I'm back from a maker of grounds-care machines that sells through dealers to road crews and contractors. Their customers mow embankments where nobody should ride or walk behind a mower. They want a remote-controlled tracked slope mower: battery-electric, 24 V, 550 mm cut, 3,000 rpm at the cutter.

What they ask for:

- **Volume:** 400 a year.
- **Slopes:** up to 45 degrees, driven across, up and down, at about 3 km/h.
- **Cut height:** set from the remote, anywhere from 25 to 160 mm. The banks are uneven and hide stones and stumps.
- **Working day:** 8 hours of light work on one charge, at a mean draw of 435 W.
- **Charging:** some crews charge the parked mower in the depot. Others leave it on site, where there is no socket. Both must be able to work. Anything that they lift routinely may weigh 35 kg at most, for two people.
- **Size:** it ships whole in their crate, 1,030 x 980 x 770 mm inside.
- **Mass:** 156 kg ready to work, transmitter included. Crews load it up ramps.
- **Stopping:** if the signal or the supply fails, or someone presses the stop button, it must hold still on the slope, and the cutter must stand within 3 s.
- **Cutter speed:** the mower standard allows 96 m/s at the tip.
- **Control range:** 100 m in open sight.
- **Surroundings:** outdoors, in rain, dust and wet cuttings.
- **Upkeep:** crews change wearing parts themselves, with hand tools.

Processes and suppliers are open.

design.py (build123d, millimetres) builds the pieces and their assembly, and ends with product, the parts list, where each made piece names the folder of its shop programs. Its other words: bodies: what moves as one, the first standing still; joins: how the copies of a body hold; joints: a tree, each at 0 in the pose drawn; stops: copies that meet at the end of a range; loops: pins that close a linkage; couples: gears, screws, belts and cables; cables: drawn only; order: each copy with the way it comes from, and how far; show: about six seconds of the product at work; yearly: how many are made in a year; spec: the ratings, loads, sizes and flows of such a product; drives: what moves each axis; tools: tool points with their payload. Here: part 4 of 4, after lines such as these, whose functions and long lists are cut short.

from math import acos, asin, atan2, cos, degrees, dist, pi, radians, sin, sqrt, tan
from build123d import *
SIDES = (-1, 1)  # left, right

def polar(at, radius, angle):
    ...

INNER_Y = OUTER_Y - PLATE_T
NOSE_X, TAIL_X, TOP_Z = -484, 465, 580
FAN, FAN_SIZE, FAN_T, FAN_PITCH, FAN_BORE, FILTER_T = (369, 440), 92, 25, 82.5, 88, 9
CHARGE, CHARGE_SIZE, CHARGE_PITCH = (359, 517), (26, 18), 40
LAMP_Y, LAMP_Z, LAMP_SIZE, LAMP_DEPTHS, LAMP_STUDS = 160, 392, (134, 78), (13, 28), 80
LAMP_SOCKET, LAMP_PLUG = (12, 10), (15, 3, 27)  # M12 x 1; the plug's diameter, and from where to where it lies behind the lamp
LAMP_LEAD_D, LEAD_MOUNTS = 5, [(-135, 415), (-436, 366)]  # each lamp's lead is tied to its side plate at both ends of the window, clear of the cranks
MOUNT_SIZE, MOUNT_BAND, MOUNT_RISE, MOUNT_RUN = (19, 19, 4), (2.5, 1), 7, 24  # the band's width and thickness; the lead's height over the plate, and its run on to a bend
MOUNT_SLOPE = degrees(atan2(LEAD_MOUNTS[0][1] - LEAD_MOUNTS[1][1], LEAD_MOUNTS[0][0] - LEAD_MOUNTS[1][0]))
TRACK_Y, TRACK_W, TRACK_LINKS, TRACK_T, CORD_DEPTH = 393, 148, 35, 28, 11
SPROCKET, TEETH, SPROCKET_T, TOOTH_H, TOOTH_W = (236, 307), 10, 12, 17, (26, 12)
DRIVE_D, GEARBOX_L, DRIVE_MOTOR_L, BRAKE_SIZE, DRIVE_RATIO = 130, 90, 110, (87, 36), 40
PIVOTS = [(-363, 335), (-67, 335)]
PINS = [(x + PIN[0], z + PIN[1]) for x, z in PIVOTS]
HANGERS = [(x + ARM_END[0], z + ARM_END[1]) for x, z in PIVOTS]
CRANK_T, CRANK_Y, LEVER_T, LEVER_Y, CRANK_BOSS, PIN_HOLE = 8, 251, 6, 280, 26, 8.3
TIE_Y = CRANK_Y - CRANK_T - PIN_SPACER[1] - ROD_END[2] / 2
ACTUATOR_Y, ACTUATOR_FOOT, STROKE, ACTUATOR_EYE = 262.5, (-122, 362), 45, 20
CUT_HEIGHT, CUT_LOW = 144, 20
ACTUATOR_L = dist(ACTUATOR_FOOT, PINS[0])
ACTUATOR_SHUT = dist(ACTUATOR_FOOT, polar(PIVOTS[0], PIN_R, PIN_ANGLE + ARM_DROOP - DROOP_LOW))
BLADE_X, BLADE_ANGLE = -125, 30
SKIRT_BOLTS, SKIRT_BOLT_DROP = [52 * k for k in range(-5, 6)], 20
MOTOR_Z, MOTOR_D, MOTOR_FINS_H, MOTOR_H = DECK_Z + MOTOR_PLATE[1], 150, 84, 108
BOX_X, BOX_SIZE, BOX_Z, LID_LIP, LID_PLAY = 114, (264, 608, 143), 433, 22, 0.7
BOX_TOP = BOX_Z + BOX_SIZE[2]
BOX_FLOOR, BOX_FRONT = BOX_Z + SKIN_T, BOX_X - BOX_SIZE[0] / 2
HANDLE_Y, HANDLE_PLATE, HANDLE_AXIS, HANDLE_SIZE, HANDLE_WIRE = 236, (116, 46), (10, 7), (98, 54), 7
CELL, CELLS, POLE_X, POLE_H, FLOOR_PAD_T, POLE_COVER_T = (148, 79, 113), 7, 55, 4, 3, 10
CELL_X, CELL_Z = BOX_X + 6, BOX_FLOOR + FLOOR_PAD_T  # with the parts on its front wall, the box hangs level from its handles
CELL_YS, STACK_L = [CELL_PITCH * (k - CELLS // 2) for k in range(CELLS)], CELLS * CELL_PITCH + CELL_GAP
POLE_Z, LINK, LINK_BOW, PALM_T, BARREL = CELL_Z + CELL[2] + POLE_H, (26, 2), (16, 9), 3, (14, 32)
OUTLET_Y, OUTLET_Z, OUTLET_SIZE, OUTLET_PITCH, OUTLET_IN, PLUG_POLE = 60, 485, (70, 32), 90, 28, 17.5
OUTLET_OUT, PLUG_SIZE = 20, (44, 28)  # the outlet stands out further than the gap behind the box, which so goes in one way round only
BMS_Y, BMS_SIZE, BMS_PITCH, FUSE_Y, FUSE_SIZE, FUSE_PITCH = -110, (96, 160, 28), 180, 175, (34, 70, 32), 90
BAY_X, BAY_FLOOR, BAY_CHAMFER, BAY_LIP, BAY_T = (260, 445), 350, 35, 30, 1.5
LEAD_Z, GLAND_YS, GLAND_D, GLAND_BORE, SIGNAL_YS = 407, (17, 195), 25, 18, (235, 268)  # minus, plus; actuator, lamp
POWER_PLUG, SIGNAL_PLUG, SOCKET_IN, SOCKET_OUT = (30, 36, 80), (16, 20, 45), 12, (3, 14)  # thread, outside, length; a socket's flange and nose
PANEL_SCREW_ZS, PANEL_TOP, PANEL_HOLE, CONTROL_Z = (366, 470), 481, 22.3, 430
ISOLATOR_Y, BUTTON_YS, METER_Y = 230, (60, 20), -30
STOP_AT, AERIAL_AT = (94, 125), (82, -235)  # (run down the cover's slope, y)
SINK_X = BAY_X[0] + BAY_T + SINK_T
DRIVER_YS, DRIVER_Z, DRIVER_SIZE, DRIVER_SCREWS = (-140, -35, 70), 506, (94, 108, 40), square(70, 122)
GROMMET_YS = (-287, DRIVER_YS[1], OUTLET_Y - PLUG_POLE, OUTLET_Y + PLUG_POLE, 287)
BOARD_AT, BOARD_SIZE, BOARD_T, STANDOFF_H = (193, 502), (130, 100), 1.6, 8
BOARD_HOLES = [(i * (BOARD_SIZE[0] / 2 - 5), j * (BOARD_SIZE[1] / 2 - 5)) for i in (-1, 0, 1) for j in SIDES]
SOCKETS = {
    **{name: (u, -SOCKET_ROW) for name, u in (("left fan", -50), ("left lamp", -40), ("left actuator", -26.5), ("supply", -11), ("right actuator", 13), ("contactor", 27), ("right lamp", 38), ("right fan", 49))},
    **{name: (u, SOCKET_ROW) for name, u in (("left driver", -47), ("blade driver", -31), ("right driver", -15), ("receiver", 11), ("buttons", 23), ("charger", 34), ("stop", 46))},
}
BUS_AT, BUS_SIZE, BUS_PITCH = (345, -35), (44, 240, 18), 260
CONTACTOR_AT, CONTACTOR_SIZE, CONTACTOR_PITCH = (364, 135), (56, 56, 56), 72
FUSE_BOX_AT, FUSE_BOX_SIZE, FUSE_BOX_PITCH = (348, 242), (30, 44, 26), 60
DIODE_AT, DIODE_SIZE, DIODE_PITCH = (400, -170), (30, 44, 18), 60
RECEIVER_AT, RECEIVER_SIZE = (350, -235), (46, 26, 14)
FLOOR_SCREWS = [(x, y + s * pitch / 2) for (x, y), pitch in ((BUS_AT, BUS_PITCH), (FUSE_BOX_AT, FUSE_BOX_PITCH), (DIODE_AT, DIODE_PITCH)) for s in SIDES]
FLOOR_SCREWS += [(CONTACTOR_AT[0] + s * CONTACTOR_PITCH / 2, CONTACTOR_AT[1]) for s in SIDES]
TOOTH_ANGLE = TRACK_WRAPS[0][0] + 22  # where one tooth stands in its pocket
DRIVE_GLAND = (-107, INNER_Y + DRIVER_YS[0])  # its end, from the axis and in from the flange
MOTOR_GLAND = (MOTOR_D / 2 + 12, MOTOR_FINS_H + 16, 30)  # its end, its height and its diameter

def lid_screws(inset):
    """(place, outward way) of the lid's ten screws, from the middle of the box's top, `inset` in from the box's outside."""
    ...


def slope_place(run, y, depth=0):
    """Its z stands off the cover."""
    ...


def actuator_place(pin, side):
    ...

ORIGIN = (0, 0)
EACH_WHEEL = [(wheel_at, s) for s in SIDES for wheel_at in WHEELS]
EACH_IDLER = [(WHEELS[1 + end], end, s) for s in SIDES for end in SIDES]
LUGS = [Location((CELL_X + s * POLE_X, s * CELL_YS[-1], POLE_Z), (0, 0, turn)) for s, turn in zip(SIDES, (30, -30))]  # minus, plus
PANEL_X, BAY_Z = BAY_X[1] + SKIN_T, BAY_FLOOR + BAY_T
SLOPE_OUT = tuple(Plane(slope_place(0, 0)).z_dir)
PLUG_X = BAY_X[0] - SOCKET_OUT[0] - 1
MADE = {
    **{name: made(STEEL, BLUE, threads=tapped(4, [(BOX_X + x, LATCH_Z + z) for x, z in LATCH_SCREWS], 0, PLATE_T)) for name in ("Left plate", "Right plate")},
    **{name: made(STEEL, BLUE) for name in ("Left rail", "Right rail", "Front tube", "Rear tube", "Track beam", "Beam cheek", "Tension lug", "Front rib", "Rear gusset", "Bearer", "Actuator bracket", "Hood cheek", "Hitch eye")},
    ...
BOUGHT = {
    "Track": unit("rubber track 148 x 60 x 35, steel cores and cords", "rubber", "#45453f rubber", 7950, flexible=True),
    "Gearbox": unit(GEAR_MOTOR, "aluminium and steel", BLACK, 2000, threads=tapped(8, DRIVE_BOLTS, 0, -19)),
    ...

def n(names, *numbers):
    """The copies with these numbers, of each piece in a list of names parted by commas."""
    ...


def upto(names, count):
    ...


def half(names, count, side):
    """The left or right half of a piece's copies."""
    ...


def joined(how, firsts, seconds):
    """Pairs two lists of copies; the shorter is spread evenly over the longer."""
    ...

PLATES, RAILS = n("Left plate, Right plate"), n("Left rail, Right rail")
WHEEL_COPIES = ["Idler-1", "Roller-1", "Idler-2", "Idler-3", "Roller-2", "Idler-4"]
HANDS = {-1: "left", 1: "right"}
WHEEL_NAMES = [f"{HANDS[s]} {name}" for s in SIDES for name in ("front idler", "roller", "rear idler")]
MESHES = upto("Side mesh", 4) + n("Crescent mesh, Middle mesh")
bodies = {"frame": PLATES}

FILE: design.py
for k, s in enumerate(SIDES, 1):
    hand = HANDS[s]
    bodies[f"{hand} sprocket"] = n("Gearbox output, Sprocket key, Sprocket hub, Sprocket, Sprocket washer, Sprocket bolt", k)
    bodies[f"{hand} rotor"] = n("Drive rotor", k)
    bodies[f"{hand} rear crank"] = n("Rear crank, Tie bolt, Tie nut", k) + n("Crank hub, Arm bush, Pin spacer, Rod end ball", 2 * k) + n("Pivot bush", 4 * k - 1, 4 * k)
    bodies[f"{hand} tie rod"] = n("Tie rod", k) + half("Rod end, Jam nut", 4, s)
    bodies[f"{hand} actuator"] = n("Actuator housing, Actuator cap, Actuator motor", k)
    bodies[f"{hand} actuator rod"] = n("Actuator rod, Actuator eye", k)
    bodies[f"{hand} handle"] = n("Handle bail, Handle grip", k)
for k, name in enumerate(WHEEL_NAMES):
    bodies[name] = [WHEEL_COPIES[k], *n("Circlip, Bearing outer ring", 2 * k + 1, 2 * k + 2)]
bodies["front crank"] = n("Cross bar") + upto("Front crank, Lift lever, Lever sleeve, Lever bolt, Lever nut", 2) + n("Crank hub, Arm bush, Pin spacer, Rod end ball", 1, 3) + n("Pivot bush", 1, 2, 5, 6)
bodies["deck"] = (n("Deck, Motor plate, Shaft guard, Blade motor, Blade motor cap, Blade stator, Blade brake") + upto("Deck ear, Hanger sleeve, Hanger screw, Hanger nut, Motor bolt", 4) + upto("Skirt, Long strip, Short strip", 2)
                  + upto("Skirt bolt, Skirt nut", 2 * len(SKIRT_BOLTS)))
bodies["blade"] = n("Blade rotor, Blade key, Blade hub, Blade, Blade washer, Blade bolt") + upto("Blade screw", 2)

joins = [
    # MIG fillets and plug welds, stitched along long seams; the meshes are tacked, the hood nuts projection-welded, the hood pins stud-welded
    *[join for firsts in (RAILS, upto("Track beam", 2), upto("Front rib", 2), upto("Rear gusset", 2), upto("Seal ledge", 2), upto("Hitch eye", 2), upto("Hood pin", 4)) for join in joined("weld", firsts, PLATES)],
    *[join for name, count in (("Beam cheek", 2), ("Tension lug", 4), ("Front rib", 2), ("Rear gusset", 2)) for join in joined("weld", upto(name, count), upto("Track beam", 2))],
    *[join for copy in n("Rear tube, Bay tray, Cover rail, Bay rail, Cable bar") + upto("Bearer", 2) for join in joined("weld", [copy], PLATES)],
    *joined("weld", n("Front tube"), RAILS), *joined("weld", upto("Actuator bracket", 2), RAILS), *joined("weld", n("Cable bar"), n("Bearer")),
    *joined("weld", upto("Sprocket", 2), upto("Sprocket hub", 2)), *joined("weld", upto("Tension stud", 4), upto("Tension eye", 4)),
    *[join for name in ("Front crank", "Lift lever") for join in joined("weld", upto(name, 2), n("Crank hub", 1, 3)) + joined("weld", upto(name, 2), n("Cross bar"))],
    *joined("weld", upto("Rear crank", 2), n("Crank hub", 2, 4)),
    *joined("weld", upto("Deck ear", 4) + n("Motor plate, Shaft guard"), n("Deck")),
    *joined("weld", upto("Hood nut", 10), upto("Hood cheek", 2)),
    *joined("weld", upto("Hood cheek", 2) + MESHES, n("Hood")),
    *joined("press", upto("Bearing outer ring", 12), WHEEL_COPIES), *joined("snap", upto("Circlip", 12), WHEEL_COPIES),
    *joined("press", upto("Pivot bush", 8), upto("Crank hub", 4)), *joined("press", upto("Arm bush", 4), ["Front crank-1", "Rear crank-1", "Front crank-2", "Rear crank-2"]),
    *joined("press", upto("Outlet nut", 2) + upto("Wall stud", 4) + n("Keeper nut", 1, 3), n("Battery box")),
    *joined("press", upto("Lid nut", 10) + upto("Handle nut", 8) + n("Keeper nut", 2, 4), n("Battery lid")), *joined("press", upto("Floor nut", len(FLOOR_SCREWS)), n("Bay tray")),
    *joined("press", upto("Rail nut", 12), n("Cover rail, Bay rail, Bay rail, Bay tray")), *joined("press", n("Socket cap"), n("Charge socket")),
    *joined("snap", upto("Grommet", len(GROMMET_YS)), n("Cable bar")),
    # self-adhesive pads, seals and tie mounts, and foam tape under the receiver
    *joined("glue", upto("Cable tie", 4), PLATES),
    *joined("glue", upto("Seat pad", 2), upto("Bearer", 2)), *joined("glue", n("Floor pad"), n("Battery box")),
    *joined("glue", upto("Cell spacer", CELLS + 1), n("End plate") + upto("Cell", CELLS)), *joined("glue", upto("Pole cover", 2), n("Battery lid")),
    *joined("glue", n("Receiver"), n("Bay tray")), *joined("glue", upto("Side seal", 2) + n("Front seal"), n("Bay cover")),
    *joined("rests", n("Transmitter"), n("Battery lid")),
]


def hinge(name, on, place, y, **more):
    return {"name": name, "type": "hinge", "on": on, "moves": more.pop("moves", name), "at": [place[0], y, place[1]], "axis": [0, 1, 0], **more}


def pinned(first, second, place, y):
    return {"between": [first, second], "at": [place[0], y, place[1]], "axis": [0, 1, 0]}


ROD_WAY = [(PINS[0][0] - ACTUATOR_FOOT[0]) / ACTUATOR_L, 0, (PINS[0][1] - ACTUATOR_FOOT[1]) / ACTUATOR_L]
ROD_RANGE = [ACTUATOR_SHUT - ACTUATOR_L, ACTUATOR_SHUT + STROKE - ACTUATOR_L]
joints = [
    hinge("front crank", "frame", PIVOTS[0], 0), hinge("deck", "front crank", HANGERS[0], 0),
    {"name": "blade", "type": "hinge", "on": "deck", "moves": "blade", "at": [BLADE_X, 0, MOTOR_Z], "axis": [0, 0, 1]},
    *[hinge(name, "frame", at, s * TRACK_Y) for name, (at, s) in zip(WHEEL_NAMES, EACH_WHEEL)],
]
loops, couples, stops = [], [], []
for k, s in enumerate(SIDES, 1):
    hand = HANDS[s]
    joints += [
        hinge(f"{hand} sprocket", "frame", SPROCKET, s * TRACK_Y), hinge(f"{hand} rotor", "frame", SPROCKET, s * (INNER_Y - GEARBOX_L)),
        hinge(f"{hand} rear crank", "frame", PIVOTS[1], s * ACTUATOR_Y), hinge(f"{hand} tie rod", "front crank", PINS[0], s * TIE_Y),
        hinge(f"{hand} actuator", "frame", ACTUATOR_FOOT, s * ACTUATOR_Y),
        {"name": f"{hand} lift", "type": "slide", "on": f"{hand} actuator", "moves": f"{hand} actuator rod", "at": [PINS[0][0], s * ACTUATOR_Y, PINS[0][1]], "axis": ROD_WAY, "range": ROD_RANGE},
        {"name": f"{hand} handle", "type": "hinge", "on": "frame", "moves": f"{hand} handle", "at": [BOX_X, s * (HANDLE_Y + HANDLE_AXIS[0]), BOX_TOP + HANDLE_AXIS[1]], "axis": [s, 0, 0], "range": [0, 90], "holds_by": "hand"},
    ]
    loops += [pinned(f"{hand} actuator rod", "front crank", PINS[0], s * ACTUATOR_Y), pinned(f"{hand} tie rod", f"{hand} rear crank", PINS[1], s * TIE_Y), pinned("deck", f"{hand} rear crank", HANGERS[1], s * CRANK_Y)]
    couples.append({"follows": f"{hand} rotor", "drive": f"{hand} sprocket", "ratio": DRIVE_RATIO, "between": n("Drive rotor, Gearbox output", k), "unit": True})
    couples += [{"follows": WHEEL_NAMES[j], "drive": f"{hand} sprocket", "between": [WHEEL_COPIES[j], f"Sprocket-{k}"], "belt": f"Track-{k}"} for j in range(3 * k - 3, 3 * k)]
    stops += [{"joint": f"{hand} lift", "at": end, "between": n("Actuator rod, Actuator housing", k)} for end in ROD_RANGE]


def lead(d, colour, *corners):
    """A cable along corners (x, y, z), or (x, y, z, body) off the frame, with its bends rounded to four diameters, or less where room is short."""
    points, owners = [Vector(tuple(c)[:3]) for c in corners], [(*c, "frame")[3] for c in corners]
    legs = [b - a for a, b in zip(points, points[1:])]
    ways, room = [leg.normalized() for leg in legs], [leg.length * (0.48 if 0 < k < len(legs) - 1 else 0.96) for k, leg in enumerate(legs)]
    through = [(owners[0], points[0], ways[0])]
    for k in range(1, len(legs)):
        cut = min(4 * d * tan(acos(ways[k - 1].dot(ways[k])) / 2), room[k - 1], room[k])
        through += [(owners[k], points[k] - ways[k - 1] * cut, ways[k - 1]), (owners[k], points[k] + ways[k] * cut, ways[k])]
    through.append((owners[-1], points[-1], ways[-1]))
    return {"d": d, "finish": f"{colour} rubber", "through": [[owner, list(point), list(way)] for owner, point, way in through]}


def from_socket(name, lane):
    """The first two corners of a lead: its plug on the board, and straight out to x = lane."""
    return [(x, BOARD_AT[0] + SOCKETS[name][0], BOARD_AT[1] + SOCKETS[name][1]) for x in (SINK_X + STANDOFF_H + BOARD_T, lane)]


def along(corners, *moves):
    """Goes on from the last corner; each move gives the coordinates that change."""
    for move in moves:
        corners = [*corners, tuple({**dict(zip("xyz", corners[-1])), **move}.values())]
    return corners


def to(**coordinates):
    return coordinates


# Supply: 7 cells, 25.9 V (29.4 V full), 145 Ah -> battery manager (minus) and 250 A fuse (plus) -> plug -> isolator; 35 mm2 silicone leads.
# Standing rail, 24 V 2 A: isolator -> 5 A fuse -> control board: its 5 V 0.5 A converter (controller, tilt sensor, receiver, potentiometers), contactor coil, lamps, fans.
# Drive rail, 24 V 140 A, 270 A with all peaks at once: isolator -> contactor -> bus block.
# One pole of the emergency stop opens the contactor's coil, the other tells the controller. With the drive rail dead all three spring brakes are on:
# the blade (0.027 kg m2, 3000 rpm, 4 N m) stands in 2.2 s.
# Track motors (31 A, 65 A peak) with their Hall sensors and brakes: left and right driver, one hybrid cable of 3 x 6 mm2 each.
# Blade motor (73 A, 135 A peak) with its Hall sensors and brake: middle driver, on an enable line of its own; a hybrid cable of 3 x 16 mm2 with a slack loop to the deck.
# Each driver tells the board that it is ready; if one isn't, all three are stopped.
# Actuators (1.5 A each) with their potentiometers: the board's two bridges, fed from a fused tap of the bus block, one five-core cable each.
# Lamps (0.25 A each) and fans (0.13 A each, pulsed down to 24 V): the board's low-side switches. Start and light buttons, receiver: the board's inputs.
# Charging socket, 29.4 V 20 A: through a diode, which keeps it dead, and a 30 A fuse to the battery's side of the isolator, and to the minus bus. Its interlock locks the drives.
# The voltmeter reads a fused tap of the drive rail. Motors, actuators and lamps unplug outside the bulkhead.
# Inside the bay and the battery box each lead ends in a keyed plug or a ring lug; of those only the pole lugs are drawn
MAIN_D, BLADE_CORE_D, TRACK_CORE_D, BLADE_CABLE_D, TRACK_CABLE_D = 12, 8, 6, 20, 14
CORE_DS = (TRACK_CORE_D, BLADE_CORE_D, TRACK_CORE_D)
SAG, SAG_XS, SAG_RUN = 60, (50, 200), 45  # the minus lead hangs under the battery, so that the plug can be drawn
AERIAL_LOOP, AERIAL_LOOP_X, AERIAL_LOOP_Z = 80, 425, 400  # spare lead in the bay, so that the cover lifts off with the aerial plugged in
BUS_TOP, BUS_MINUS, BUS_PLUS = BAY_Z + BUS_SIZE[2], BUS_AT[0] - 10, BUS_AT[0] + 10
CONTACTOR_TOP, DRIVER_BACK, DRIVER_LOW = BAY_Z + CONTACTOR_SIZE[2], SINK_X + DRIVER_SIZE[2], DRIVER_Z - DRIVER_SIZE[1] / 2
ISOLATOR_IN, ISOLATOR_OUT = [(BAY_X[1] - 44, ISOLATOR_Y, CONTROL_Z + s * 15) for s in SIDES]
MINUS_LUG, PLUS_LUG = [[tuple((place * Pos(-x, 0, BARREL[0] / 2)).position) for x in (BARREL[1], BARREL[1] + run)] for place, run in zip(LUGS, (40, 30))]
BOX_LANE, PLUG_AT = MINUS_LUG[1][0], (BOX_FRONT - OUTLET_OUT - PLUG_SIZE[1] / 2, OUTLET_Y, OUTLET_Z + OUTLET_SIZE[1] / 2 - PLUG_SIZE[0])
FUSE_BOX_TOP, DIODE_TOP = BAY_Z + FUSE_BOX_SIZE[2], BAY_Z + DIODE_SIZE[2]
STANDING_X, CHARGING_X, FUSED_YS = FUSE_BOX_AT[0] - 8, FUSE_BOX_AT[0] + 8, (FUSE_BOX_AT[1] - 10, FUSE_BOX_AT[1] + 16)
SOCKET_BACK, POWER_TAIL, SIGNAL_TAIL, CHARGE_BACK = BAY_X[0] + SOCKET_IN, PLUG_X - POWER_PLUG[2], PLUG_X - SIGNAL_PLUG[2], 22 - INNER_Y
BLADE_GLAND = (BLADE_X + MOTOR_GLAND[0], 0, MOTOR_Z + MOTOR_GLAND[1])
STOP_LEAD, AERIAL_LEAD = [[tuple(slope_place(*at, depth + run).position) for run in (0, 14)] for at, depth in ((STOP_AT, 46), (AERIAL_AT, 18))]
cables = [
    # in the battery box
    lead(MAIN_D, "red", *along(PLUS_LUG, to(x=BOX_LANE), to(z=OUTLET_Z), to(y=FUSE_Y + FUSE_SIZE[1] / 2))),
    lead(MAIN_D, "black", *along(MINUS_LUG, to(z=OUTLET_Z), to(y=BMS_Y - BMS_SIZE[1] / 2))),
    *[lead(MAIN_D, colour, *along([(BOX_LANE, y, OUTLET_Z)], to(y=OUTLET_Y + s * OUTLET_SIZE[0] / 2))) for colour, y, s in (("red", FUSE_Y - FUSE_SIZE[1] / 2, 1), ("black", BMS_Y + BMS_SIZE[1] / 2, -1))],
    lead(5, "white", *along([(BOX_LANE, CELL_YS[1], OUTLET_Z + BMS_SIZE[0] / 2)], to(z=POLE_Z + 1), to(x=CELL_X - POLE_X - LINK[0] / 2))),  # balancing and thermistors as one lead
    # main circuit
    lead(MAIN_D, "red", *along([(PLUG_AT[0], PLUG_AT[1] + PLUG_POLE, PLUG_AT[2])], to(z=LEAD_Z), to(x=62), to(x=80, y=GLAND_YS[1]), to(x=340), to(x=378, y=ISOLATOR_IN[1], z=ISOLATOR_IN[2])), ISOLATOR_IN),
    lead(MAIN_D, "black", *along([(PLUG_AT[0], PLUG_AT[1] - PLUG_POLE, PLUG_AT[2])], to(z=LEAD_Z), to(x=SAG_XS[0]), to(x=SAG_XS[0] + SAG_RUN, y=GLAND_YS[0], z=LEAD_Z - SAG),
                                 to(x=SAG_XS[1] - SAG_RUN), to(x=SAG_XS[1], z=LEAD_Z), to(x=BUS_MINUS), to(z=BUS_TOP))),
    lead(MAIN_D, "red", *along([ISOLATOR_OUT], to(x=CONTACTOR_AT[0] - 1), to(y=CONTACTOR_AT[1] + 14), to(z=CONTACTOR_TOP))),
    lead(MAIN_D, "red", *along([(CONTACTOR_AT[0] + 9, CONTACTOR_AT[1] - 14, CONTACTOR_TOP)], to(z=450), to(x=BUS_PLUS, y=36), to(z=BUS_TOP))),
    *[lead(d, colour, *along([(DRIVER_BACK, y + s * 9, DRIVER_Z + s * 10 - 10)], to(x=x), to(z=BUS_TOP))) for y, d in zip(DRIVER_YS, CORE_DS) for colour, s, x in (("black", -1, BUS_MINUS), ("red", 1, BUS_PLUS))],
    # fuse box and charging socket
    *[lead(4, "red", *along([(terminal[0] + 5, terminal[1] + 6, terminal[2])], to(y=FUSED_YS[1]), to(x=x), to(z=FUSE_BOX_TOP))) for terminal, x in ((ISOLATOR_OUT, STANDING_X), (ISOLATOR_IN, CHARGING_X))],
    lead(3, "red", *along(from_socket("supply", STANDING_X), to(y=FUSED_YS[0]), to(z=FUSE_BOX_TOP))),
    lead(4, "red", *along([(CHARGE[0] + 6, CHARGE_BACK, CHARGE[1])], to(y=-200), to(x=DIODE_AT[0], y=DIODE_AT[1] - 14, z=450), to(z=DIODE_TOP))),
    lead(4, "red", *along([(DIODE_AT[0], DIODE_AT[1] + 14, DIODE_TOP)], to(z=392), to(y=180), to(x=CHARGING_X, y=FUSED_YS[0]), to(z=FUSE_BOX_TOP))),
    lead(4, "black", *along([(CHARGE[0] - 6, CHARGE_BACK, CHARGE[1])], to(y=-220), to(x=BUS_AT[0], y=-180, z=440), to(x=BUS_MINUS, y=-115, z=420), to(z=BUS_TOP))),
    lead(3, "grey", *along(from_socket("charger", 392), to(y=-150), to(x=CHARGE[0], y=-230), to(y=-265, z=CHARGE[1] + 5), to(y=CHARGE_BACK))),
    # motors: three cores and a signal lead from each driver to its socket, and a hybrid cable from the plug on
    *[lead(d, "orange", *along([(SOCKET_BACK, y + 9 * k, LEAD_Z - 4)], to(x=DRIVER_BACK - 7), to(z=DRIVER_LOW))) for y, d in zip(DRIVER_YS, CORE_DS) for k in (-1, 0, 1)],
    *[lead(4, "grey", *along([(SOCKET_BACK, y, LEAD_Z + 8)], to(x=DRIVER_BACK - 21), to(z=DRIVER_LOW))) for y in DRIVER_YS],
    *[lead(TRACK_CABLE_D, "black", *along([(POWER_TAIL, y, LEAD_Z)], to(x=SPROCKET[0] + DRIVE_GLAND[0] - 44), to(y=s * (INNER_Y - DRIVE_GLAND[1]), z=SPROCKET[1]), to(x=SPROCKET[0] + DRIVE_GLAND[0])))
      for y, s in zip(DRIVER_YS[::2], SIDES)],
    lead(BLADE_CABLE_D, "black", *along([(POWER_TAIL, DRIVER_YS[1], LEAD_Z)], to(x=-66), to(y=-190, z=370)), (58, -190, BLADE_GLAND[2] - 30, "deck"), (58, 0, BLADE_GLAND[2], "deck"), (*BLADE_GLAND, "deck")),
    # the board's leads inside the bay
    lead(6, "black", *along(from_socket("supply", 329), to(y=105), to(x=BUS_AT[0], y=48, z=425), to(z=BUS_TOP))),
    lead(4, "black", *along(from_socket("contactor", 322), to(z=380), to(y=CONTACTOR_AT[1] + 18), to(x=CONTACTOR_AT[0] - CONTACTOR_SIZE[0] / 2))),
    *[lead(4, "grey", *along(from_socket(f"{name} driver", lane), to(y=y), to(z=DRIVER_Z + 6), to(x=DRIVER_BACK)))
      for name, y, lane in zip(("left", "blade", "right"), [y - 22 for y in DRIVER_YS], (324, 329, 334))],
    lead(4, "grey", *along(from_socket("receiver", 344), to(y=RECEIVER_AT[1]), to(z=BAY_Z + RECEIVER_SIZE[2]))),
    lead(2, "black", *along(AERIAL_LEAD, to(z=AERIAL_LOOP_Z), to(x=AERIAL_LOOP_X, y=RECEIVER_AT[1] + AERIAL_LOOP), to(z=BAY_Z + 7), to(y=RECEIVER_AT[1]), to(x=RECEIVER_AT[0] + RECEIVER_SIZE[0] / 2))),
    *[lead(4, "black", *along(from_socket("buttons", lane), to(y=y + 40, z=480), to(y=y, z=CONTROL_Z + 30), to(z=CONTROL_Z), to(x=PANEL_X - 36))) for y, lane in zip(BUTTON_YS, (386, 378))],
    lead(4, "black", *along(STOP_LEAD, to(x=368, y=STOP_AT[1] + 40)), *from_socket("stop", 368)[::-1]),
    lead(4, "black", *along([(PANEL_X - 36, METER_Y, CONTROL_Z)], to(x=380), to(x=BUS_AT[0], y=METER_Y - 45), to(z=BUS_TOP))),
    *[lead(4, "black", *along(from_socket(f"{HANDS[s]} fan", 312), to(y=s * 274), to(x=FAN[0], y=s * 266, z=FAN[1] + 20), to(z=FAN[1] - FAN_SIZE / 2 + 1), to(y=s * (INNER_Y - FAN_T)))) for s in SIDES],
]
for s in SIDES:
    hand, grommet_y, (actuator_y, lamp_y) = HANDS[s], s * GROMMET_YS[-1], [s * y for y in SIGNAL_YS]
    tail, inlet = [(*(actuator_place(ACTUATOR_FOOT, s) * Pos(x, 35, 0)).position, f"{hand} actuator") for x in (-15, 15)]
    tied = [(x, s * (INNER_Y - MOUNT_RISE), z) for x, z in (polar(LEAD_MOUNTS[0], MOUNT_RUN, MOUNT_SLOPE), polar(LEAD_MOUNTS[1], -MOUNT_RUN, MOUNT_SLOPE))]
    cables += [
        *[lead(4, "black", *along(from_socket(f"{hand} {name}", lane), to(y=y), to(z=LEAD_Z), to(x=SOCKET_BACK))) for name, y, lane in (("actuator", actuator_y, 322), ("lamp", lamp_y, 317))],
        lead(6, "black", *along([(SIGNAL_TAIL, actuator_y, LEAD_Z)], to(x=170), to(x=70, y=grommet_y - 3 * s), to(x=-20)), tail, inlet),
        lead(LAMP_LEAD_D, "black", *along([(SIGNAL_TAIL, lamp_y, LEAD_Z)], to(x=180), to(x=120, y=grommet_y + 3 * s), to(x=-20)), *tied,
             *along([(-435, s * LAMP_Y, LAMP_Z)], to(x=NOSE_X + LAMP_PLUG[2]))),
    ]

ABOVE, BELOW, AHEAD, BEHIND, LEFT, RIGHT = (0, 0, 1), (0, 0, -1), (-1, 0, 0), (1, 0, 0), (0, -1, 0), (0, 1, 0)


def put(copies, way=None, travel=60):
    return {"put": copies, "from": list(way), "travel": travel} if way else {"put": copies}


def led(copies, *moves):
    return {"put": copies, "path": [list(move) for move in moves]}


def group(name, *steps):
    return {"group": name, "steps": list(steps)}


def each(copies, way, travel=60):
    return [put([copy], way, travel) for copy in copies]


order = []
for k, s in enumerate(SIDES, 1):
    away, toward, hand = (0, s, 0), (0, -s, 0), HANDS[s]
    order += [
        group(f"{hand} beam", put(n("Track beam", k)), put(n("Beam cheek", k), BELOW, 100), put(half("Tension lug", 4, s), away)),
        group(f"{hand} side", put([PLATES[k - 1]]), put([RAILS[k - 1]], toward), put(n("Actuator bracket, Seal ledge", k) + half("Hood pin", 4, s), toward), put([f"@{hand} beam"], away, 200), put(n("Front rib, Rear gusset, Hitch eye", k), away, 200)),
        group(f"{hand} sprocket", put(n("Sprocket hub", k)), put(n("Sprocket", k), away)),
        group(f"{hand} rear crank", put(n("Crank hub", 2 * k)), put(n("Rear crank", k), toward), put(n("Pivot bush", 4 * k - 1) + n("Arm bush", 2 * k), away), put(n("Pivot bush", 4 * k), toward),
              put(n("Pivot sleeve", 2 * k), away, 100)),
        group(f"{hand} actuator", put(n("Actuator housing, Actuator cap, Actuator motor, Actuator rod, Actuator eye", k)), put(n("Lever sleeve, Foot sleeve", k), away)),
        group(f"{hand} tie rod", put(n("Tie rod", k)), put(n("Jam nut", 2 * k - 1), AHEAD), put(n("Jam nut", 2 * k), BEHIND), put(n("Rod end, Rod end ball", 2 * k - 1), AHEAD), put(n("Rod end, Rod end ball", 2 * k), BEHIND)),
    ]
for k, (wheel_copy, (_, s)) in enumerate(zip(WHEEL_COPIES, EACH_WHEEL)):
    away, toward, inner, outer = (0, s, 0), (0, -s, 0), 2 * k + 1, 2 * k + 2
    order.append(group(WHEEL_NAMES[k], put([wheel_copy]), put(n("Circlip", inner), toward), put(n("Circlip", outer), away), put(n("Bearing outer ring, Bearing inner ring", inner), toward),
                       put(n("Axle", k + 1), away, 100), put(n("Bearing outer ring, Bearing inner ring", outer), away), put(n("Axle spacer", inner), toward), put(n("Axle spacer", outer), away)))
for k, (_, end, s) in enumerate(EACH_IDLER, 1):
    order.append(group(f"tensioner {k}", put(n("Tension eye", k)), put(n("Tension stud", k), (-end, 0, 0)), put(n("Tension nut", 2 * k - 1), (-end, 0, 0), 100)))
order += [
    group("front crank", put(n("Cross bar")), *[step for k, s in enumerate(SIDES, 1) for away, toward in [((0, s, 0), (0, -s, 0))] for step in (
        put(n("Front crank", k), away), put(n("Crank hub", 2 * k - 1), away), put(n("Lift lever", k), away))],
        *[step for k, s in enumerate(SIDES, 1) for away, toward in [((0, s, 0), (0, -s, 0))] for step in (
            put(n("Pivot bush", 4 * k - 3) + n("Arm bush", 2 * k - 1), away), led(n("Pivot bush", 4 * k - 2), (0, -40 * s, 0), (0, 0, -100)))]),
    group("deck", put(n("Deck")), put(upto("Deck ear", 4) + n("Motor plate"), ABOVE, 100), put(n("Shaft guard"), BELOW, 120),
          put(n("Blade motor, Blade motor cap, Blade stator, Blade rotor, Blade brake"), ABOVE, 200), put(upto("Motor bolt", 4), BELOW, 120),
          *[step for k, s in enumerate(SIDES, 1) for step in (
              put(n("Skirt", k), (s, 0, 0)), put(n("Long strip, Short strip", k), (s, 0, 0)), led(half("Skirt bolt", 22, s), (-25 * s, 0, 0), (0, 0, -120)), put(half("Skirt nut", 22, s), (s, 0, 0)))],
          led(n("Blade key"), (*polar(ORIGIN, 10, BLADE_ANGLE), 0), (0, 0, -100)), put(n("Blade hub"), BELOW, 100), put(n("Blade"), BELOW), put(n("Blade washer"), BELOW), put(n("Blade bolt") + upto("Blade screw", 2), BELOW)),
    *[group(f"{HANDS[s]} cheek", put(n("Hood cheek", k)), put(half("Hood nut", 10, s), (0, -s, 0))) for k, s in enumerate(SIDES, 1)],
    group("hood", put(n("Hood")), put(["@left cheek"], LEFT), put(["@right cheek"], RIGHT), put(MESHES, BELOW, 300),
          *[put(n("Lamp housing, Lamp surround, Lamp lens", k), AHEAD) for k in (1, 2)], put(upto("Lamp nut", 4) + upto("Lamp plug", 2), BEHIND, 420)),
    group("lid", put(n("Battery lid")), put(upto("Handle nut", 8), BELOW),
          *[led([f"Lid nut-{k}"], [-10 * v for v in way], (0, 0, -40)) for k, (_, way) in enumerate(lid_screws(0), 1)], *[led(n("Keeper nut", 3 + s), (0, -10 * s, 0), (0, 0, -40)) for s in SIDES],
          *[put(n("Handle plate, Handle bail, Handle grip", k), ABOVE) for k in (1, 2)], put(upto("Handle screw", 8), ABOVE), put(upto("Pole cover", 2), BELOW)),
    group("stack", put(n("End plate")), *each([copy for k in range(1, CELLS + 1) for copy in n("Cell spacer, Cell", k)] + n("Cell spacer", CELLS + 1) + n("End plate", 2), RIGHT),
          put(upto("Stack rod", 4), RIGHT, 620), *[put(half("Stack nut", 8, s), (0, s, 0)) for s in SIDES]),
    group("battery", put(n("Battery box")), put(upto("Wall stud", 4), AHEAD), led(upto("Outlet nut", 2), (10, 0, 0), (0, 0, 120)),
          *[led(n("Keeper nut", 2 + s), (0, -10 * s, 0), (0, 0, 60)) for s in SIDES],
          led(n("Battery manager, Main fuse"), (20, 0, 0), (0, 0, 160)), led(upto("Stud nut", 4), (40, 0, 0), (0, 0, 160)),
          put(n("Battery outlet, Battery plug"), AHEAD), put(upto("Outlet screw", 2), AHEAD),
          put(n("Floor pad"), ABOVE, 160), put(["@stack"], ABOVE, 160), put(upto("Stack screw", 4), BELOW),
          put(upto("Cell link", CELLS - 1) + upto("Cable lug", 2), ABOVE), put(upto("Pole bolt", 2 * CELLS), ABOVE), put(["@lid"], ABOVE),
          *[put([f"Lid screw-{k}"], way) for k, (_, way) in enumerate(lid_screws(0), 1)],
          *[step for k, s in enumerate(SIDES, 1) for step in (put(n("Latch keeper", k), (0, s, 0)), put(half("Keeper screw", 4, s), (0, s, 0)))]),
    group("bay", put(n("Bay tray")), put(upto("Floor nut", len(FLOOR_SCREWS)), BELOW), led(n("Rail nut", 10, 11, 12), (-10, 0, 0), (0, 0, 250))),
    group("cover rail", put(n("Cover rail")), put(upto("Rail nut", 3), BELOW)),
    group("bay rail", put(n("Bay rail")), led(n("Rail nut", 4, 5, 6), [-2 * v for v in SLOPE_OUT], (0, 0, -60)), put(n("Rail nut", 7, 8, 9), AHEAD)),
    group("controls", put(n("Driver plate")), put(upto("Motor driver", 3) + upto("Standoff", len(BOARD_HOLES)), BEHIND), put(upto("Driver screw", 12), BEHIND), put(n("Control board"), BEHIND), put(upto("Board screw", len(BOARD_HOLES)), BEHIND)),
    group("panel", put(n("Rear panel")), put(n("Isolator, Isolator key"), AHEAD), *[put(n("Push button, Button cap", k), BEHIND) for k in (1, 2)],
          put(n("Voltmeter"), BEHIND), put(n("Panel nut", 1), BEHIND), put(n("Panel nut", 2, 3, 4), AHEAD, 80)),
    group("cover", put(n("Bay cover")), *each(upto("Side seal", 2) + n("Front seal"), BELOW, 120), put(n("Emergency stop, Emergency stop head"), SLOPE_OUT, 120), put(n("Aerial"), SLOPE_OUT, 120),
          put(n("Panel nut", 5, 6), [-v for v in SLOPE_OUT], 120)),

    # the chassis, in its jig
    put(["@left side"]), put(n("Front tube, Rear tube") + upto("Bearer", 2), RIGHT, 100), put(n("Cable bar"), RIGHT, 660),
    *each(["@bay", "@cover rail", "@bay rail"], RIGHT, 660), put(["@right side"], RIGHT, 200),
    put(upto("Seat pad", 2), ABOVE, 200),
]
for k, s in enumerate(SIDES, 1):
    away, toward, hand = (0, s, 0), (0, -s, 0), HANDS[s]
    order += [
        led(n("Gearbox, Gearbox output, Drive motor, Drive stator, Drive rotor, Drive brake", k), (0, -105 * s, 0), (-30, 0, 0), (0, 0, -320)), put(half("Gearbox bolt", 8, s), away, 200),
        led(n("Sprocket key", k), (polar(ORIGIN, 10, TOOTH_ANGLE)[0], 0, polar(ORIGIN, 10, TOOTH_ANGLE)[1]), (0, 150 * s, 0)),
        put([f"@{hand} sprocket"], away, 150), put(n("Sprocket washer", k), away, 100), put(n("Sprocket bolt", k), away, 100),
        *[put([f"@{name}"], BELOW, 200) for name in WHEEL_NAMES[3 * k - 3:3 * k]],
        *[led([f"@tensioner {2 * k - 1 + (end > 0)}"], (60 * end, 0, 0), (0, 100 * s, 0)) for end in SIDES],
        put(half("Axle bolt", 6, s), away, 150), led(half("Axle nut", 6, s), (0, -20 * s, 0), (0, 0, -150)),
        *[led(n("Tension nut", 4 * k - 2 * (end < 0)), (-60 * end, 0, 0), (0, 60 * s, 0)) for end in SIDES],
        led([f"@{hand} rear crank"], (0, -30 * s, 0), (0, 0, -400)),
    ]
order.append(put(["@front crank"], ABOVE, 350))
for k, s in enumerate(SIDES, 1):
    away, toward, hand = (0, s, 0), (0, -s, 0), HANDS[s]
    inside = lambda copies, far: led(copies, (0, -far * s, 0), (0, 0, 300))
    order += [
        led(n("Pivot sleeve", 2 * k - 1), (0, -80 * s, 0), (0, 0, -300)), put(half("Pivot bolt", 4, s), away, 250), led(half("Pivot nut", 4, s), (0, -40 * s, 0), (0, 0, -300)),
        {**led([f"@{hand} actuator"], (60, 0, 0), (0, 0, 300)), "turn": {"at": [PINS[0][0], 0, PINS[0][1]], "axis": [0, 1, 0], "angle": -15}},
        put(n("Foot nut", k), ABOVE, 300), inside(n("Foot bolt", k), 60),
        put(n("Lever bolt", k), away, 250), led(n("Tie bolt", k), (0, 45 * s, 0), (0, 0, 300)), inside(half("Pin spacer", 4, s), 45), led([f"@{hand} tie rod"], (0, -40 * s, 0), (0, 0, -400)),
        led(n("Lever nut", k), (0, -30 * s, 0), (40, 0, 0), (0, 0, 300)), inside(n("Tie nut", k), 30),
    ]
order.append(put(["@deck"], BELOW, 400))
for k, s in enumerate(SIDES, 1):
    order += [*[led(half(name, 4, s), (0, -60 * s, 0), (-40, 0, 0), (0, 0, 400)) for name in ("Hanger sleeve", "Hanger screw")],
              led(n("Hanger nut", 2 * k - 1), (0, 16 * s, 0), (0, 0, -25), (-180, 0, 0), (0, 250 * s, 0)), led(n("Hanger nut", 2 * k), (0, 16 * s, 0), (0, 0, 300))]

order += [
    led(["@controls"], (4, 0, 0), (0, 0, -27), (60, 0, 0), (0, 0, 250)), led(upto("Plate screw", 4), (-30, 0, 0), (0, 0, 200)),
    led(upto("Grommet", len(GROMMET_YS)), (-60, 0, 0), (0, 0, 250)),
    led(upto("Cable gland", 2) + upto("Motor socket", 3) + upto("Signal socket", 4), (-90, 0, 0), (0, 0, 250)),
    led(upto("Gland nut", 2) + upto("Motor socket nut", 3) + upto("Signal socket nut", 4), (80, 0, 0), (0, 0, 250)),
    led(upto("Motor plug", 3) + upto("Signal plug", 4), (-70, 0, 0), (0, 0, 250)),
    put(n("Bus block, Contactor, Fuse box, Charge diode, Receiver"), ABOVE, 260), put(upto("Floor screw", len(FLOOR_SCREWS)), ABOVE, 260),
    *[step for k, s in enumerate(SIDES, 1) for step in (
        led(n("Fan", k), (0, -30 * s, 0), (0, 0, 250)), put(n("Fan filter", k), (0, s, 0), 200), put(half("Fan screw", 8, s), (0, s, 0), 200), led(half("Fan nut", 8, s), (0, -20 * s, 0), (0, 0, 250)))],
    led(n("Charge socket"), (0, 30, 0), (0, 0, 100)), put(upto("Socket screw", 2) + n("Socket cap"), LEFT, 200),
    put(["@panel"], BEHIND, 120), put(upto("Panel screw", 6), BEHIND), put(["@cover"], ABOVE, 160), put(upto("Cover screw", 3), ABOVE), put(n("Cover screw", 4, 5, 6), SLOPE_OUT),
    *[led(half("Cable tie", 4, s), (0, -10 * s, 0), (0, 0, 250)) for s in SIDES],
    put(["@hood"], ABOVE, 320), *[put(half("Hood screw", 10, s), (0, s, 0), 200) for s in SIDES],
    put(["@battery"], ABOVE, 200),
    *[step for k, s in enumerate(SIDES, 1) for step in (
        led(n("Latch base, Latch lever, Latch grip, Latch bail", k), (0, 0, 6), (0, 200 * s, 0)), put(half("Latch screw", 8, s), (0, s, 0), 200))],
    *[{"put": [track_copy], "in_place": "wound"} for track_copy in upto("Track", 2)],
    put(n("Transmitter, Transmitter bar, Transmitter display") + upto("Transmitter gimbal, Transmitter stick, Transmitter knob", 2) + upto("Transmitter toggle", 4), ABOVE),
]

product = {
    "name": "Radio-controlled tracked slope mower",
    "yearly": 400,
    "pieces": {**{name: {"folder": name.lower().replace(" ", "_"), **piece} for name, piece in MADE.items()}, **BOUGHT},
    "bodies": bodies, "joins": joins, "joints": joints, "loops": loops, "couples": couples, "stops": stops, "cables": cables, "order": order,
    "drives": [
        *[{"joint": f"{HANDS[s]} sprocket", "by": n("Drive stator, Drive rotor", k), "rated": 63, "peak": 130, "speed": 495, "brake": True} for k, s in enumerate(SIDES, 1)],
        *[{"joint": f"{HANDS[s]} lift", "by": n("Actuator housing, Actuator rod", k), "rated": 1500, "peak": 1500, "speed": 6, "brake": True} for k, s in enumerate(SIDES, 1)],
        {"joint": "blade", "by": n("Blade stator, Blade rotor"), "rated": 4.8, "peak": 8.8, "speed": 18000, "brake": True},
    ],
    "tools": [{"on": "Blade-1", "at": [BLADE_X, 0, CUT_HEIGHT], "payload_kg": 0}],
    "show": [
        {"move": {"left lift": -22, "blade": -720}, "seconds": 1.5},
        {"move": {"left sprocket": -360, "right sprocket": -360, "blade": -2520}, "seconds": 2, "steady": True},
        {"move": {"left sprocket": -180, "right sprocket": -540, "blade": -3600}, "seconds": 1, "steady": True},
        {"move": {"left lift": 8, "blade": -4320}, "seconds": 1.5},
    ],
    "spec": {
        "size": [1010, 930, None], "grams": 156000, "volts": 24, "use": "outdoor", "rpm": 3000,
        "watts": 435, "run_hours": 8,  # the mean draw of light work; at the motors' full 3.3 kW the battery lasts an hour
        "loads": [{"joint": "left sprocket", "newton_metres": 130}, {"joint": "blade", "newton_metres": 8.8}, {"joint": "left lift", "newtons": 1500},
                  {"on": "Handle plate-1", "newtons": 270, "way": [0, 0, 1]}],
    },
}
